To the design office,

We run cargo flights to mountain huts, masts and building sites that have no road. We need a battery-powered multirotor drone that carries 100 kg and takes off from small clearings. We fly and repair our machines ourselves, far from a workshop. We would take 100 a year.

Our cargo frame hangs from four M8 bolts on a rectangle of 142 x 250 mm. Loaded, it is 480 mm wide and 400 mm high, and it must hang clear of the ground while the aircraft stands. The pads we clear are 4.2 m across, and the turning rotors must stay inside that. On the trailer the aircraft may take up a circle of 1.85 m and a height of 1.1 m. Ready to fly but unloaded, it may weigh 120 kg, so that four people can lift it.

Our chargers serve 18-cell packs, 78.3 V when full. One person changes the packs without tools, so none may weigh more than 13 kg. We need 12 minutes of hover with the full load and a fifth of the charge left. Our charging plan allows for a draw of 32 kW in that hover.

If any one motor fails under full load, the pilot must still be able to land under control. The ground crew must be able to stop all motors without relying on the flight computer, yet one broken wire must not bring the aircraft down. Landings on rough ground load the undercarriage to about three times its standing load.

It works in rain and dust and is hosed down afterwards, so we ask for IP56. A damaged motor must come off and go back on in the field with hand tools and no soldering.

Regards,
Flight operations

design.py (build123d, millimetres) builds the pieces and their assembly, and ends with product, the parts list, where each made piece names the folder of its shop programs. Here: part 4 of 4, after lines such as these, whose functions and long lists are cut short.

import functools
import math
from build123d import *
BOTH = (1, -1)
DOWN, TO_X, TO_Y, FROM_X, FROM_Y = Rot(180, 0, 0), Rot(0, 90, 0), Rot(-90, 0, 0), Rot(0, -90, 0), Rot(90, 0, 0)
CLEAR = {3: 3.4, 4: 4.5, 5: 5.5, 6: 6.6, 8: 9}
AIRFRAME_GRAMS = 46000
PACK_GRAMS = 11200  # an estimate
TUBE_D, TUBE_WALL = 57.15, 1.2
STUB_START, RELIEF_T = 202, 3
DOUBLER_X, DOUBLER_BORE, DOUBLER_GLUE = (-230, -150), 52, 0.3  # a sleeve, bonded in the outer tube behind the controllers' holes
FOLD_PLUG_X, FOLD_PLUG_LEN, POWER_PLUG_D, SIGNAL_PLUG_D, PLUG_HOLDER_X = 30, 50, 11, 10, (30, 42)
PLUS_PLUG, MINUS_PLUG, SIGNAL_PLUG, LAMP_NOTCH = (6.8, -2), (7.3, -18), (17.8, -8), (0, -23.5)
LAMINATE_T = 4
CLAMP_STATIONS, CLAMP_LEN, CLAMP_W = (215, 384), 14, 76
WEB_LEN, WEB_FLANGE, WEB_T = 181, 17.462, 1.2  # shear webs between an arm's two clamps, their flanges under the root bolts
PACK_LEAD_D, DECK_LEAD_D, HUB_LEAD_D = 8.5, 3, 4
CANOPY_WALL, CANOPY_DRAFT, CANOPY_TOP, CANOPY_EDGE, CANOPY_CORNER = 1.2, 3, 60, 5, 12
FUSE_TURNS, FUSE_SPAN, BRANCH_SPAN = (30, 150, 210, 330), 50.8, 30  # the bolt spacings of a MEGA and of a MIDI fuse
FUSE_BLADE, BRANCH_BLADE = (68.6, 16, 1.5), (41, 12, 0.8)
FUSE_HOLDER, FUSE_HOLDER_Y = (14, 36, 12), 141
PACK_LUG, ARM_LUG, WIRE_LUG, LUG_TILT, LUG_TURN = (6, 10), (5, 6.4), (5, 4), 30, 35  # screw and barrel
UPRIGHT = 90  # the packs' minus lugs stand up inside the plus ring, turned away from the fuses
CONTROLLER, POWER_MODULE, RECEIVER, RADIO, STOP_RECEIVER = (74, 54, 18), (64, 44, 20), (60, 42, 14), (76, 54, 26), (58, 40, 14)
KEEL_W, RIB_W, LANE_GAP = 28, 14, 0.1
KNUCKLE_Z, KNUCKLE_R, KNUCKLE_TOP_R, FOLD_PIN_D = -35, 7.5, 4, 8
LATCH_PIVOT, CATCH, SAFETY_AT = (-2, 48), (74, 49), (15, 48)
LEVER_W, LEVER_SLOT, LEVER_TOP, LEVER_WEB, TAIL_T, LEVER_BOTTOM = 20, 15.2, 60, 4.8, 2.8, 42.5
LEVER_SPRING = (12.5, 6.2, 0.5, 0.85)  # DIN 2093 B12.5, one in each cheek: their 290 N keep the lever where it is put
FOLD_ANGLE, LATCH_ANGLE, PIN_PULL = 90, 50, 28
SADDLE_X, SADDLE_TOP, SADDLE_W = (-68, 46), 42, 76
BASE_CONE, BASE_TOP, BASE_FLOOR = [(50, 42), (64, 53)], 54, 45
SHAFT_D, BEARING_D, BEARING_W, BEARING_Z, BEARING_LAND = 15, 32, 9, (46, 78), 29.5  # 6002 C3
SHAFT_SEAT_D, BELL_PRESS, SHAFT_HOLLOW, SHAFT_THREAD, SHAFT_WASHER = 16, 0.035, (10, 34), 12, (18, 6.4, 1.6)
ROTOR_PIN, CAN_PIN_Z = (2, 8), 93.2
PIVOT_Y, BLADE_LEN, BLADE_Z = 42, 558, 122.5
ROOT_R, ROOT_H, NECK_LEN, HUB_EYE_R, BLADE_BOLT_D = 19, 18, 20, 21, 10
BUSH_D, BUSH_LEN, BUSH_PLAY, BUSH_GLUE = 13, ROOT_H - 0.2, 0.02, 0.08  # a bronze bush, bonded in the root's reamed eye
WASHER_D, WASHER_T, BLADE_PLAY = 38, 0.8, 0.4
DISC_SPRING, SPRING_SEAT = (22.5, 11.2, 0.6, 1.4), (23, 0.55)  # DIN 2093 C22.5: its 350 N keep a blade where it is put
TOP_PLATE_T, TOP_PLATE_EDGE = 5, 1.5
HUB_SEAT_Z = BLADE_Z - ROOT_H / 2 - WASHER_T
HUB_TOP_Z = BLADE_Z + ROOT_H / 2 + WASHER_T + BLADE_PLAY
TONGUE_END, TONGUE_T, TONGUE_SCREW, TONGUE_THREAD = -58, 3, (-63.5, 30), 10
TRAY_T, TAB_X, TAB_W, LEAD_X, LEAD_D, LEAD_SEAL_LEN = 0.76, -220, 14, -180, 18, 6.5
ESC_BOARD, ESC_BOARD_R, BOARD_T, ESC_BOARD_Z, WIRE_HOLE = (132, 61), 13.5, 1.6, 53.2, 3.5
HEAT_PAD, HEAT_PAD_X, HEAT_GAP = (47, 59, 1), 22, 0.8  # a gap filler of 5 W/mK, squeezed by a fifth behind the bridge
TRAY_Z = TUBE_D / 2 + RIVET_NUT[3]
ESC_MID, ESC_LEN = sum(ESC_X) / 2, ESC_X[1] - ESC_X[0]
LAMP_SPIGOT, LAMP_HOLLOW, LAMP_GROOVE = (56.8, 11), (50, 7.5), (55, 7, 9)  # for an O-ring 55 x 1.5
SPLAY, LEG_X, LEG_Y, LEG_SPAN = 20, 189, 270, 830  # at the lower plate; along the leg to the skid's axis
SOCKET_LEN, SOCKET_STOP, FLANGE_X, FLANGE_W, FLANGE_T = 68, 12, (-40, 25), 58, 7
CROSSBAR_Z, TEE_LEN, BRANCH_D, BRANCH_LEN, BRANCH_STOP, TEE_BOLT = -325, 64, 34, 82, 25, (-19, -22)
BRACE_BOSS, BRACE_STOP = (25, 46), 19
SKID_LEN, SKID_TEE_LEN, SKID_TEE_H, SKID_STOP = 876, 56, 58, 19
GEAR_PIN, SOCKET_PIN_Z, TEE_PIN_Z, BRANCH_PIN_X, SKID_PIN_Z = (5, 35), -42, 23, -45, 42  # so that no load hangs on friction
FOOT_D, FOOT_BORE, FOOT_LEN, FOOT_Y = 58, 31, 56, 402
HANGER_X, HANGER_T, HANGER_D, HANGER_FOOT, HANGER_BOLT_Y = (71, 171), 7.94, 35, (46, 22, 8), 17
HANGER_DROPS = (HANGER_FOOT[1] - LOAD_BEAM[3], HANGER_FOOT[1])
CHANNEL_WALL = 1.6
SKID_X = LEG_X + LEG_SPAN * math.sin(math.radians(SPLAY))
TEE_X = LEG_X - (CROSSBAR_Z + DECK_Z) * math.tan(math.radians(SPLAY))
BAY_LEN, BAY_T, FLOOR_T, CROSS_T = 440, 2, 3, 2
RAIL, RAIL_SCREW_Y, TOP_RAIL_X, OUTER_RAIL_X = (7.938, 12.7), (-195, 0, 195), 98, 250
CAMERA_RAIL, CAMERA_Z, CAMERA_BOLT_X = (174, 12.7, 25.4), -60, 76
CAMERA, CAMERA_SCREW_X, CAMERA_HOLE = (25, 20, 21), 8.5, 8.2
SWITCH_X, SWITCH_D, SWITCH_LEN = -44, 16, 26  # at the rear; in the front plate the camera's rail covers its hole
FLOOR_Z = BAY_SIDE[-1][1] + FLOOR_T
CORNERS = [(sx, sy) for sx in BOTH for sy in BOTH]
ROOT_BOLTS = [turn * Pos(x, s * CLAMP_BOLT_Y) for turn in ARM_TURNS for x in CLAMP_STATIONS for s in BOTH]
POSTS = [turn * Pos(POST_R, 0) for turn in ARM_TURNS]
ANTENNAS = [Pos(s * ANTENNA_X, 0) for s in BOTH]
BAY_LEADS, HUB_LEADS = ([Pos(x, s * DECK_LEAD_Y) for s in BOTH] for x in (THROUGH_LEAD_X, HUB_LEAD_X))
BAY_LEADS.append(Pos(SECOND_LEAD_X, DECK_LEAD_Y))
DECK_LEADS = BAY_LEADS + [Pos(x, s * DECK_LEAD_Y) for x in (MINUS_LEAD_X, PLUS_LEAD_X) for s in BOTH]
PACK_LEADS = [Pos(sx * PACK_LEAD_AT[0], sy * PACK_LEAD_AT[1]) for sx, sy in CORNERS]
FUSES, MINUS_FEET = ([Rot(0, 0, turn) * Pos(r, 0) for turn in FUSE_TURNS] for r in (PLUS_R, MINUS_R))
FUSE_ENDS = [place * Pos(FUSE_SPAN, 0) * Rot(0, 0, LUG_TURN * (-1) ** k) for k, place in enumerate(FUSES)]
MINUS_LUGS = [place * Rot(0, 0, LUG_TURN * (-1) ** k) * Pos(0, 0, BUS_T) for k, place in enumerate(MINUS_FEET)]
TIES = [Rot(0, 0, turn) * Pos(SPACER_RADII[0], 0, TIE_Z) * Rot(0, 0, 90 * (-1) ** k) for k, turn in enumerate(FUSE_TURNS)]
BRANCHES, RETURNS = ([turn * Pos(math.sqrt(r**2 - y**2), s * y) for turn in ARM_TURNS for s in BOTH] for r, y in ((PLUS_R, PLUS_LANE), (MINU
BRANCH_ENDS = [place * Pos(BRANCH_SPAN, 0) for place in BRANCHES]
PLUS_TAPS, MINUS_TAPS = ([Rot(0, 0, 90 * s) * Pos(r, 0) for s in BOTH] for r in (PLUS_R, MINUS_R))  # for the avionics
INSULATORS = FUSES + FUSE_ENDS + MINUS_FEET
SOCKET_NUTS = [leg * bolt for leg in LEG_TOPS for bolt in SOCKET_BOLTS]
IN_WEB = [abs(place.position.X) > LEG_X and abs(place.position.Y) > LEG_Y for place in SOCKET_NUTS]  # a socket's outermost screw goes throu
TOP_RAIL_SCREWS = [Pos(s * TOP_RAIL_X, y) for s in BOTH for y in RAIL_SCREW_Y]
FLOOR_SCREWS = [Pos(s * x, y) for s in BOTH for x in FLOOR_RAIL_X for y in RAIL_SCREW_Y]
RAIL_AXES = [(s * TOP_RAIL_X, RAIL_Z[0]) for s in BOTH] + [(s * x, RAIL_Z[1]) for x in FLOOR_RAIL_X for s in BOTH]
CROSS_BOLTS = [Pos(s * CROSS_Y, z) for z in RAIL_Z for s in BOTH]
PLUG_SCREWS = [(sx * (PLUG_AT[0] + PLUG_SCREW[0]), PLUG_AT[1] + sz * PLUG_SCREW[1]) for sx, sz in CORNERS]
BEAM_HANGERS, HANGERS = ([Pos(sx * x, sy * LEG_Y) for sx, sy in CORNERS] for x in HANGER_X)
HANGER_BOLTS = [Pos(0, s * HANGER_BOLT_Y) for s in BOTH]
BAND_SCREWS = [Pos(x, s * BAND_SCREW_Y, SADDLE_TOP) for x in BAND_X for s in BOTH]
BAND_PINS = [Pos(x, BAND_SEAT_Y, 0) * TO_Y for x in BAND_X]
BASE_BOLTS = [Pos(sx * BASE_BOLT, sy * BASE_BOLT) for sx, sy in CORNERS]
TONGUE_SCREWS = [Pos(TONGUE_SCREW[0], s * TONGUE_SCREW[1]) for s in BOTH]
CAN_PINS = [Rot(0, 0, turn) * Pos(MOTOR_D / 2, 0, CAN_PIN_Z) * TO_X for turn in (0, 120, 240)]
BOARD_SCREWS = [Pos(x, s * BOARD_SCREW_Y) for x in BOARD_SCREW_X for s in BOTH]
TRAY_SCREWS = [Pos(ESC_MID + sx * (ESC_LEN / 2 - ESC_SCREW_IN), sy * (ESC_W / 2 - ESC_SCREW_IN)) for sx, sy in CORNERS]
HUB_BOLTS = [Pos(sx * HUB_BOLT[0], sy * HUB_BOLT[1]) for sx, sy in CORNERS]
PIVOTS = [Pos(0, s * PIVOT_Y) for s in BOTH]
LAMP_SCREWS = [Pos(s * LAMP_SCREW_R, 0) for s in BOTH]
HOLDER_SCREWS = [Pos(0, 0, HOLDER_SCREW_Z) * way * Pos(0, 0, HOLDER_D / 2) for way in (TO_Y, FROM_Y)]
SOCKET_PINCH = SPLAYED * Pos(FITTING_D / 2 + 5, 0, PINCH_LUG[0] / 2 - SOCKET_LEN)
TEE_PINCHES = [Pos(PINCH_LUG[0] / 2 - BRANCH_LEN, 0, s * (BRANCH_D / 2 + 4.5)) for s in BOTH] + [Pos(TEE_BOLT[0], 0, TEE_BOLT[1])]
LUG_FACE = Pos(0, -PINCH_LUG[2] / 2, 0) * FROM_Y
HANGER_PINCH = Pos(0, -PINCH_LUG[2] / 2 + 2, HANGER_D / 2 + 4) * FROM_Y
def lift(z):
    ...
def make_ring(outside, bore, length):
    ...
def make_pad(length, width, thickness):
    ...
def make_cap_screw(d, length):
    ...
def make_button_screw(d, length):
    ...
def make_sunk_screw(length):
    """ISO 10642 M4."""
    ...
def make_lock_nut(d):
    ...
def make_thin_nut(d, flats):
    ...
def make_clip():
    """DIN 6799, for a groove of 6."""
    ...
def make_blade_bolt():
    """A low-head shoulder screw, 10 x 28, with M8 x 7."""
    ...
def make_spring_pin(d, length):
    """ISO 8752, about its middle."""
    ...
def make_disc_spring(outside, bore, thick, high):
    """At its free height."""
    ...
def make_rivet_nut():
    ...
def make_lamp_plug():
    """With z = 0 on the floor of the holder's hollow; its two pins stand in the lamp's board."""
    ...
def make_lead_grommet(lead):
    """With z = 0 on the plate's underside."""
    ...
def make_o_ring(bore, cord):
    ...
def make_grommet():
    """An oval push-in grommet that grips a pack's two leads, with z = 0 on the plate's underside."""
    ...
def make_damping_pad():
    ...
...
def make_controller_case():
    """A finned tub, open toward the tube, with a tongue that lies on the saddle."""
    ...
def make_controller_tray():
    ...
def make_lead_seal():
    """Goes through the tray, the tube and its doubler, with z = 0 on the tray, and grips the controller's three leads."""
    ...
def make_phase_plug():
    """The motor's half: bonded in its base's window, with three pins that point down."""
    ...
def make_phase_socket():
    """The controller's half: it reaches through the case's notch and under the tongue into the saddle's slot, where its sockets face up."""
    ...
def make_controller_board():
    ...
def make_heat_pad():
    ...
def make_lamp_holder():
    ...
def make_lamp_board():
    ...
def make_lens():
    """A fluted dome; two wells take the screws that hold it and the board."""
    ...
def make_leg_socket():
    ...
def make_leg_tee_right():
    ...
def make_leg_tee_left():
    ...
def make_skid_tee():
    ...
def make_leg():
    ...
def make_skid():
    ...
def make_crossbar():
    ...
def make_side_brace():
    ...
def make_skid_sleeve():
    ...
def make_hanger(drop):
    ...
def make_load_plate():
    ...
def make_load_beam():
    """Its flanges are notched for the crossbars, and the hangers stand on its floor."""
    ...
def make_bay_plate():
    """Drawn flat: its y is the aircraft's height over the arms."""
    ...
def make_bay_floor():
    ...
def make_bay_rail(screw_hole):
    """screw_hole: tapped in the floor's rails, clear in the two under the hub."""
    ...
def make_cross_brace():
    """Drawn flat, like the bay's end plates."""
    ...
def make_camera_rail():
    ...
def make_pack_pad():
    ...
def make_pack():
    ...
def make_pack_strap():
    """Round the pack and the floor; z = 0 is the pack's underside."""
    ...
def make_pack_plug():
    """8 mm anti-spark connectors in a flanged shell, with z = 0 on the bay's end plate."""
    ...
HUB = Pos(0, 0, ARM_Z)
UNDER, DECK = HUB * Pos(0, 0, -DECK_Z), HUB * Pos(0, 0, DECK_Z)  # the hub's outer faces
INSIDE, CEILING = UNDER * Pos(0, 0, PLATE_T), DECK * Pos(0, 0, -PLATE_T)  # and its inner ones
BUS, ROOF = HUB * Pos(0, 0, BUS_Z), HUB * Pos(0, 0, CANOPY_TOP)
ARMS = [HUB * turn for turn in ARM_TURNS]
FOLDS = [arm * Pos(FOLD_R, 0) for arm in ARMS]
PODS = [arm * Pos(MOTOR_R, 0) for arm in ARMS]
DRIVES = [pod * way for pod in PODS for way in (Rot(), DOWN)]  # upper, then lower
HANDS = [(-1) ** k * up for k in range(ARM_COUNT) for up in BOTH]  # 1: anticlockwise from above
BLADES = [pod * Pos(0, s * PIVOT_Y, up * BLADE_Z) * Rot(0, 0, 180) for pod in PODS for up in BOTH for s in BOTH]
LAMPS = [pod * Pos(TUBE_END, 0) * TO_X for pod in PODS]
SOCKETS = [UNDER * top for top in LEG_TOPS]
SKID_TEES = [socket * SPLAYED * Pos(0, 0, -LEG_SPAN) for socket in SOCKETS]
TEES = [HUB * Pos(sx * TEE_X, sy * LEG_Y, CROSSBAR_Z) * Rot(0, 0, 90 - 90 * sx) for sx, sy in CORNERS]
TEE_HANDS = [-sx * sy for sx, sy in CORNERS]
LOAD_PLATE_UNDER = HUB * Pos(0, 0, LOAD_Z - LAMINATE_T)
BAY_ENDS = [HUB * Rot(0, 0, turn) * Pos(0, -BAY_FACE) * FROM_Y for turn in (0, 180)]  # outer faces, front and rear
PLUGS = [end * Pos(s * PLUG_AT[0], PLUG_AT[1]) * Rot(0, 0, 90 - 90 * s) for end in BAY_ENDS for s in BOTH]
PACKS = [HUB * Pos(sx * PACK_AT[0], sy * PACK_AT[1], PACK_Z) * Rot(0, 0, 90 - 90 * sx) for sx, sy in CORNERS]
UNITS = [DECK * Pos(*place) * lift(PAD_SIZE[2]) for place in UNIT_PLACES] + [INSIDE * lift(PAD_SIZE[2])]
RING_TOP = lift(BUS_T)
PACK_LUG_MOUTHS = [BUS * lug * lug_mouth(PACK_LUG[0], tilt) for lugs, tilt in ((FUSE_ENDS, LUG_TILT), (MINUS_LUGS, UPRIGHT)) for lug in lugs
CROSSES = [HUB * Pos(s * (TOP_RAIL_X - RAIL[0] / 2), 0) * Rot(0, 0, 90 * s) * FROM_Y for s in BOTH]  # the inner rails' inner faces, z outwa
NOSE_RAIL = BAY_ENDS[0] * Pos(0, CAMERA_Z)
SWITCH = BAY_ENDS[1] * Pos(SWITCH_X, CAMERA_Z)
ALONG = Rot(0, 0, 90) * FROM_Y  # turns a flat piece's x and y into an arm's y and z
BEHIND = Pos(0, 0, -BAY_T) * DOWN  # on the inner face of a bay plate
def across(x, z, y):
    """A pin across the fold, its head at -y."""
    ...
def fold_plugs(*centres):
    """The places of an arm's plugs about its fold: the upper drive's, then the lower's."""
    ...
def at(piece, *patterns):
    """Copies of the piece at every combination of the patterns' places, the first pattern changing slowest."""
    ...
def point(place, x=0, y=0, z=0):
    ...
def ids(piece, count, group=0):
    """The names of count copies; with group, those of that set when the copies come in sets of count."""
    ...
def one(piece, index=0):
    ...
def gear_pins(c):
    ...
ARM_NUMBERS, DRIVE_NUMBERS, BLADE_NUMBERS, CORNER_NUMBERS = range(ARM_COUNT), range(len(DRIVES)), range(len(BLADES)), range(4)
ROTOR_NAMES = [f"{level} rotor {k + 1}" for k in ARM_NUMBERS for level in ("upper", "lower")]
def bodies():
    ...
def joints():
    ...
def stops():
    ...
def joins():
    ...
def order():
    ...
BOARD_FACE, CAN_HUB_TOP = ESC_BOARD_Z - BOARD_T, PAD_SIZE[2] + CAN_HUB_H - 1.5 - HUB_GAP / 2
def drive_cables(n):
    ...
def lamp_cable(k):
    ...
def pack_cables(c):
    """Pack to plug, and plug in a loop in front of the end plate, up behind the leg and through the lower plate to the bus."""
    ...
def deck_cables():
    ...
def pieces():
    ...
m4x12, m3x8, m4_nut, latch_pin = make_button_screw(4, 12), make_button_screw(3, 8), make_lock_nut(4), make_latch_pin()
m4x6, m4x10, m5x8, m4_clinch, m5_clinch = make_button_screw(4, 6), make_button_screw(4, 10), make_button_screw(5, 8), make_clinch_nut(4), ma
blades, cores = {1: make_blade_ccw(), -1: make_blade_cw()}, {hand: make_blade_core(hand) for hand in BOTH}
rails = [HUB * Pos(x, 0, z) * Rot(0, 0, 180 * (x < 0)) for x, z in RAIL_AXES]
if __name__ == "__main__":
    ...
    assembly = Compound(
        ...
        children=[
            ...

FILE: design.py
            *at(make_cap_screw(5, 90), DECK, ROOT_BOLTS),  # Root bolt
            *at(make_lock_nut(5), UNDER, ROOT_BOLTS, DOWN),  # Root nut
            *at(make_grommet(), UNDER, PACK_LEADS),  # Grommet
            *at(make_lead_grommet(DECK_LEAD_D), [UNDER * place for place in BAY_LEADS] + [CEILING * place for place in DECK_LEADS]),  # Lead grommet
            *at(make_lead_grommet(HUB_LEAD_D), CEILING, HUB_LEADS),  # Hub lead grommet
            *at(make_arm_seal(), ARMS, Pos(CLAMP_STATIONS[1] + CLAMP_LEN / 2, 0) * TO_X),  # Arm seal
            HUB * make_canopy(),  # Canopy-1
            *at(make_canopy_post(), DECK, POSTS),  # Canopy post
            *at(m4x10, CEILING, POSTS, DOWN),  # Post screw
            *at(make_button_screw(4, 8), ROOF, POSTS),  # Canopy screw
            *at(make_antenna(), ROOF, ANTENNAS),  # Antenna
            *at(make_thin_nut(8, 13), ROOF, ANTENNAS, lift(-CANOPY_WALL) * DOWN),  # Antenna nut
            *at(make_insulator(6), INSIDE, INSULATORS),  # Insulator
            *at(make_insulator(5), INSIDE, BRANCH_ENDS),  # Branch insulator
            *at(make_button_screw(6, 10), UNDER, INSULATORS, DOWN),  # Insulator screw
            *at(m5x8, UNDER, BRANCH_ENDS, DOWN),  # Branch insulator screw
            BUS * make_plus_ring(),  # Plus ring-1
            BUS * make_minus_ring(),  # Minus ring-1
            *at(m5_clinch, BUS, BRANCHES + PLUS_TAPS + RETURNS + MINUS_TAPS, DOWN),  # Bus nut
            *at(make_cable_lug(*PACK_LUG), BUS, FUSE_ENDS),  # Cable lug
            *at(make_cable_lug(*PACK_LUG, UPRIGHT), BUS, MINUS_LUGS),  # Minus lug
            *at(make_lug_sleeve(), PACK_LUG_MOUTHS),  # Lug sleeve
            *at(make_lead_tie(), HUB, TIES),  # Lead tie
            *at(make_cable_lug(*ARM_LUG), BUS, BRANCH_ENDS + [place * RING_TOP for place in RETURNS]),  # Arm lug
            *at(make_cable_lug(*WIRE_LUG), BUS, PLUS_TAPS + MINUS_TAPS, RING_TOP),  # Wire lug
            *at(make_fuse(6, FUSE_SPAN, FUSE_BLADE, (29, 19, 10.7)), BUS, FUSES, RING_TOP),  # Fuse
            *at(make_fuse(5, BRANCH_SPAN, BRANCH_BLADE, (16, 12, 8)), BUS, BRANCHES, RING_TOP),  # Branch fuse
            *at(make_button_screw(6, 10), BUS * RING_TOP, [place * lift(FUSE_BLADE[2]) for place in FUSES + FUSE_ENDS] + [place * RING_TOP for place in MINUS_FEET]),  # Bus screw
            *at(m5x8, BUS * RING_TOP, [place * lift(BRANCH_BLADE[2]) for place in BRANCHES + BRANCH_ENDS] + [place * RING_TOP for place in RETURNS + PLUS_TAPS + MINUS_TAPS]),  # Lug screw
            *at(make_pad(*FUSE_HOLDER), INSIDE, [Pos(0, s * FUSE_HOLDER_Y) for s in BOTH]),  # Avionics fuse
            *at(make_damping_pad(), UNITS, DOWN),  # Damping pad
            UNITS[0] * make_unit(CONTROLLER),  # Flight controller-1
            *at(make_unit(POWER_MODULE), UNITS[1:3]),  # Power module
            UNITS[3] * make_unit(RECEIVER),  # Satellite receiver-1
            UNITS[4] * make_radio(),  # Radio-1
            UNITS[5] * make_unit(STOP_RECEIVER),  # Stop receiver-1
            UNITS[6] * make_can_hub(),  # CAN hub-1
            *at(make_stub_tube(), ARMS),  # Stub tube
            *at(make_strain_relief(), ARMS, Pos(STUB_START, 0) * ALONG),  # Strain relief
            *at(make_inner_hinge(), FOLDS),  # Inner hinge
            *at(make_outer_hinge(), FOLDS),  # Outer hinge
            *at(make_cap_screw(4, 25), FOLDS, pinch_places(-1)),  # Inner pinch screw
            *at(make_cap_screw(4, 25), FOLDS, pinch_places(1)),  # Outer pinch screw
            *at(m4x6, FOLDS, sleeve_pins(-1)),  # Inner sleeve pin
            *at(m4x6, FOLDS, sleeve_pins(1)),  # Outer sleeve pin
            *at(make_fold_pin(), FOLDS, across(0, KNUCKLE_Z, KEEL_W / 2)),  # Fold pin
            *at(make_clip(), FOLDS, across(0, KNUCKLE_Z, -KEEL_W / 2 - 0.8) * Rot(0, 0, 90)),  # Fold clip
            *at(make_latch_lever(), FOLDS),  # Latch lever
            *at(make_disc_spring(*LEVER_SPRING), FOLDS, Pos(LATCH_PIVOT[0], 0, LATCH_PIVOT[1]), [TO_Y, FROM_Y], lift(RIB_W / 2)),  # Lever spring
            *at(latch_pin, FOLDS, across(*LATCH_PIVOT, LEVER_W / 2 + 0.2)),  # Lever pin
            *at(latch_pin, FOLDS, across(*CATCH, LEVER_W / 2 + 0.2)),  # Catch pin
            *at(make_safety_pin(), FOLDS, across(*SAFETY_AT, LEVER_W / 2)),  # Safety pin
            *at(make_arm_tube(), PODS),  # Arm tube
            *at(make_doubler(), PODS, Pos(DOUBLER_X[1], 0) * FROM_X),  # Doubler
            *at(make_plug_holder(), FOLDS, Pos(PLUG_HOLDER_X[0], 0) * ALONG),  # Plug holder
            *at(make_fold_plug(POWER_PLUG_D), FOLDS, fold_plugs(PLUS_PLUG, MINUS_PLUG)),  # Supply plug
            *at(make_fold_plug(SIGNAL_PLUG_D), FOLDS, fold_plugs((-SIGNAL_PLUG[0], SIGNAL_PLUG[1]))),  # Signal plug
            *at(make_saddle(), DRIVES),  # Saddle
            *at(make_side_strap(), DRIVES),  # Side strap
            *at(make_sunk_screw(25), DRIVES, BAND_SCREWS, lift(-0.02)),  # Band screw
            *at(m4x6, DRIVES, BAND_PINS),  # Band pin
            *at(make_motor_base(), DRIVES),  # Motor base
            *at(make_cap_screw(5, 12), DRIVES, BASE_BOLTS, lift(BASE_FLOOR)),  # Base screw
            *at(make_phase_plug(), DRIVES),  # Phase plug
            *at(make_stator(), DRIVES),  # Stator
            *at(make_ring(BEARING_D, 21, BEARING_W), DRIVES, [lift(z) for z in BEARING_Z]),  # Bearing outer ring
            *at(make_ring(20.4, SHAFT_D, BEARING_W), DRIVES, [lift(z) for z in BEARING_Z]),  # Bearing inner ring
            *at(make_bearing_spacer(), DRIVES, lift(BEARING_Z[0] + BEARING_W)),  # Bearing spacer
            *at(make_motor_shaft(), DRIVES),  # Motor shaft
            *at(make_spring_pin(*ROTOR_PIN), DRIVES, CAN_PINS, lift(-ROTOR_PIN[1] / 2)),  # Rotor pin
            *at(make_rotor_can(), DRIVES),  # Rotor can
            *at(make_magnet_ring(), DRIVES),  # Magnet ring
            *at(make_bell_cap(), DRIVES),  # Bell cap
            *at(make_ring(*SHAFT_WASHER), DRIVES, lift(BEARING_Z[0]) * DOWN),  # Shaft washer
            *at(make_cap_screw(6, 12), DRIVES, lift(BEARING_Z[0] - SHAFT_WASHER[2]) * DOWN),  # Shaft screw
            *at(make_propeller_hub(), DRIVES),  # Propeller hub
            *at(make_top_plate(), DRIVES, lift(HUB_TOP_Z)),  # Top plate
            *at(make_button_screw(5, 45), DRIVES, HUB_BOLTS, lift(HUB_TOP_Z + TOP_PLATE_T)),  # Hub screw
            *at(make_blade_bolt(), DRIVES, PIVOTS, lift(HUB_TOP_Z + TOP_PLATE_T)),  # Blade bolt
            *at(make_blade_washer(), DRIVES, PIVOTS, [lift(HUB_SEAT_Z), lift(BLADE_Z + ROOT_H / 2)]),  # Blade washer
            *at(make_disc_spring(*DISC_SPRING), DRIVES, PIVOTS, lift(HUB_TOP_Z - BLADE_PLAY)),  # Disc spring
            *[place * blades[1] for m, place in enumerate(BLADES) if HANDS[m // 2] > 0],  # Blade CCW
            *[place * blades[-1] for m, place in enumerate(BLADES) if HANDS[m // 2] < 0],  # Blade CW
            *[place * cores[1] for m, place in enumerate(BLADES) if HANDS[m // 2] > 0],  # Blade core CCW
            *[place * cores[-1] for m, place in enumerate(BLADES) if HANDS[m // 2] < 0],  # Blade core CW
            *at(make_blade_bush(), BLADES, lift(-BUSH_LEN / 2)),  # Blade bush
            *at(make_controller_case(), DRIVES),  # Controller case
            *at(make_heat_pad(), DRIVES, Pos(ESC_MID, 0, ESC_BOARD_Z + HEAT_PAD[2]) * DOWN),  # Heat pad
            *at(make_controller_board(), DRIVES, Pos(ESC_MID, 0, ESC_BOARD_Z) * DOWN),  # Controller board
            *at(make_cap_screw(3, 6), DRIVES, Pos(ESC_MID, 0, BOARD_FACE) * DOWN, BOARD_SCREWS),  # Board screw
            *at(make_controller_tray(), DRIVES, lift(TRAY_Z)),  # Controller tray
            *at(m3x8, DRIVES, TRAY_SCREWS, lift(TRAY_Z) * DOWN),  # Tray screw
            *at(m4x12, DRIVES, TONGUE_SCREWS, lift(SADDLE_TOP + TONGUE_T)),  # Tongue screw
            *at(make_lead_seal(), DRIVES, Pos(LEAD_X, 0, TRAY_Z + TRAY_T)),  # Lead seal
            *at(make_phase_socket(), DRIVES),  # Phase socket
            *at(make_rivet_nut(), DRIVES, Pos(TAB_X, 0, TUBE_D / 2)),  # Rivet nut
            *at(m4x10, DRIVES, Pos(TAB_X, 0, TRAY_Z + TRAY_T)),  # Tab screw
            *at(make_lamp_holder(), LAMPS),  # Lamp holder
            *at(make_button_screw(3, 5), LAMPS, HOLDER_SCREWS),  # Holder screw
            *at(make_o_ring(LAMP_GROOVE[0], 1.5), LAMPS, lift(sum(LAMP_GROOVE[1:]) / 2)),  # Lamp O-ring
            *at(make_lamp_board(), LAMPS, lift(LAMP_SPIGOT[1])),  # Lamp board
            *at(make_lens(), LAMPS),  # Lens
            *at(make_lamp_plug(), LAMPS, lift(LAMP_HOLLOW[1])),  # Lamp plug
            *at(make_ring(7, 3.2, 0.5), LAMPS, LAMP_SCREWS, lift(LAMP_SPIGOT[1] + BOARD_T + 2)),  # Lens washer
            *at(m3x8, LAMPS, LAMP_SCREWS, lift(LAMP_SPIGOT[1] + BOARD_T + 2.5)),  # Lens screw
            *at(make_leg_socket(), SOCKETS),  # Leg socket
            *at(make_cap_screw(5, 16), UNDER, SOCKET_NUTS, lift(-FLANGE_T) * DOWN),  # Socket screw
            *at(m5_clinch, INSIDE, [place * lift(WEB_T * in_web) for place, in_web in zip(SOCKET_NUTS, IN_WEB)]),  # Socket nut
            *at(make_cap_screw(4, 16), SOCKETS, SOCKET_PINCH * LUG_FACE),  # Socket pinch screw
            *at(make_leg(), SKID_TEES, lift(SKID_STOP)),  # Leg
            *at(make_leg_tee_right(), [tee for tee, hand in zip(TEES, TEE_HANDS) if hand > 0]),  # Leg tee right
            *at(make_leg_tee_left(), [tee for tee, hand in zip(TEES, TEE_HANDS) if hand < 0]),  # Leg tee left
            *at(make_cap_screw(4, 16), [tee * lug * Rot(0, 0, 90 - 90 * hand) for tee, hand in zip(TEES, TEE_HANDS) for lug in TEE_PINCHES], LUG_FACE),  # Tee pinch screw
            *at(make_crossbar(), HUB, [Pos(BRANCH_STOP - TEE_X, s * LEG_Y, CROSSBAR_Z) for s in BOTH], TO_X),  # Crossbar
            *at(make_side_brace(), HUB, [Pos(s * TEE_X, BRACE_STOP - LEG_Y, CROSSBAR_Z) for s in BOTH], TO_Y),  # Side brace
            *at(make_skid_tee(), SKID_TEES),  # Skid tee
            *at(make_spring_pin(*GEAR_PIN), [pin for c in CORNER_NUMBERS for pin in gear_pins(c)]),  # Gear pin
            *at(make_skid(), [Pos(s * SKID_X, -SKID_LEN / 2, FOOT_D / 2) for s in BOTH], TO_Y),  # Skid
            *at(make_skid_sleeve(), [Pos(sx * SKID_X, sy * FOOT_Y - FOOT_LEN / 2, FOOT_D / 2) for sx, sy in CORNERS], TO_Y),  # Skid sleeve
            *at(make_hanger(HANGER_DROPS[0]), HUB * lift(CROSSBAR_Z), BEAM_HANGERS),  # Beam hanger
            *at(make_hanger(HANGER_DROPS[1]), HUB * lift(CROSSBAR_Z), HANGERS),  # Hanger
            *at(make_cap_screw(3, 12), HUB * lift(CROSSBAR_Z), BEAM_HANGERS + HANGERS, HANGER_PINCH),  # Hanger pinch screw
            LOAD_PLATE_UNDER * make_load_plate(),  # Load plate-1
            *at(m4x12, LOAD_PLATE_UNDER, HANGERS, HANGER_BOLTS, DOWN),  # Hanger screw
            *at(make_load_beam(), LOAD_PLATE_UNDER, [Pos(s * HANGER_X[0], 0, LAMINATE_T) for s in BOTH], Rot(0, 0, 90)),  # Load beam
            *at(make_button_screw(4, 16), LOAD_PLATE_UNDER, BEAM_HANGERS, HANGER_BOLTS, DOWN * lift(0.8)),  # Beam bolt
            *at(make_ring(9, 4.3, 0.8), LOAD_PLATE_UNDER, BEAM_HANGERS, HANGER_BOLTS, DOWN),  # Beam washer
            *at(make_bay_plate(), BAY_ENDS, lift(-BAY_T)),  # Bay plate
            *at(make_bay_rail(CLEAR[4]), rails[:2]),  # Top rail
            *at(make_bay_rail(4), rails[2:]),  # Bay rail
            *at(m4x12, BAY_ENDS, [Pos(*axis) for axis in RAIL_AXES]),  # Bay screw

            *at(make_cross_brace(), CROSSES, lift(-CROSS_T)),  # Cross brace
            *at(make_sunk_screw(16), CROSSES, CROSS_BOLTS, lift(RAIL[0] - 0.02)),  # Cross bolt
            *at(m4_nut, CROSSES, CROSS_BOLTS, lift(-CROSS_T) * DOWN),  # Cross nut
            *at(make_button_screw(4, 20), UNDER, TOP_RAIL_SCREWS, DOWN * lift(RAIL[1])),  # Top rail screw
            *at(m4_clinch, INSIDE, TOP_RAIL_SCREWS),  # Rail nut
            HUB * lift(FLOOR_Z - FLOOR_T) * make_bay_floor(),  # Bay floor-1
            *at(m4x12, HUB * lift(FLOOR_Z - FLOOR_T), FLOOR_SCREWS, DOWN),  # Floor screw
            *at(make_pack_pad(), PACKS, DOWN),  # Pack pad
            *at(make_pack(), PACKS),  # Battery pack
            *at(make_pack_strap(), PACKS),  # Pack strap
            *at(make_pack_plug(), PLUGS),  # Pack plug
            *at(m3x8, BAY_ENDS, [Pos(*place) for place in PLUG_SCREWS], BEHIND),  # Plug screw
            NOSE_RAIL * make_camera_rail(),  # Camera rail-1
            *at(make_button_screw(3, 10), NOSE_RAIL, [Pos(s * CAMERA_BOLT_X, 0, CHANNEL_WALL) for s in BOTH]),  # Camera rail bolt
            *at(make_lock_nut(3), NOSE_RAIL, [Pos(s * CAMERA_BOLT_X, 0) for s in BOTH], BEHIND),  # Camera rail nut
            NOSE_RAIL * lift(CHANNEL_WALL) * make_camera(),  # Camera-1
            *at(m3x8, NOSE_RAIL, [Pos(s * CAMERA_SCREW_X, 0) for s in BOTH], BEHIND),  # Camera screw
            SWITCH * make_switch(),  # Arming switch-1
            SWITCH * BEHIND * make_thin_nut(SWITCH_D, 19),  # Switch nut-1
        ]
    )

    each_arm = lambda joint, value: {f"{joint} {k + 1}": value for k in ARM_NUMBERS}
    product = {
        "name": "Six-arm coaxial transport drone, 100 kg payload",
        "yearly": 100,
        "pieces": pieces(),
        "bodies": bodies(),
        "joins": joins(),
        "joints": joints(),
        "stops": stops(),
        # With the blades bent and twisted by their load, 207 kg hover at 2400 rpm and 9.3 N m a rotor; at the controllers' limit of 3000 rpm and 15.8 N m the twelve lift 330 kg
        "drives": [{"joint": ROTOR_NAMES[n], "by": [one("Stator", n), one("Magnet ring", n)], "rated": 9.9, "peak": 20, "speed": 18000} for n in DRIVE_NUMBERS],
        "tools": [{"on": "Load plate-1", "at": point(LOAD_PLATE_UNDER), "payload_kg": 100}],
        "carries": [{"on": ids("Load beam", 2), "newtons": 981}],
        "balances": True,
        "cables": [c for n in DRIVE_NUMBERS for c in drive_cables(n)] + [lamp_cable(k) for k in ARM_NUMBERS] + [c for i in CORNER_NUMBERS for c in pack_cables(i)] + deck_cables(),
        "order": order(),
        "show": [
            {"move": each_arm("safety pin", PIN_PULL), "seconds": 0.2},
            {"move": each_arm("latch", LATCH_ANGLE), "seconds": 0.4},
            {"move": each_arm("fold", FOLD_ANGLE), "seconds": 1.2},
            {"move": each_arm("fold", 0), "seconds": 1.2},
            {"move": each_arm("latch", 0), "seconds": 0.4},
            {"move": each_arm("safety pin", 0), "seconds": 0.2},
            {"move": {f"blade {m + 1}": 90 for m in BLADE_NUMBERS}, "seconds": 1},
            {"light": True, "seconds": 0.3},
            {"move": {name: 1440 for name in ROTOR_NAMES}, "seconds": 3, "steady": True},
        ],
        "spec": {"grams": AIRFRAME_GRAMS + 4 * PACK_GRAMS, "volts": 78.3, "watts": 32000, "ip": 56},
    }
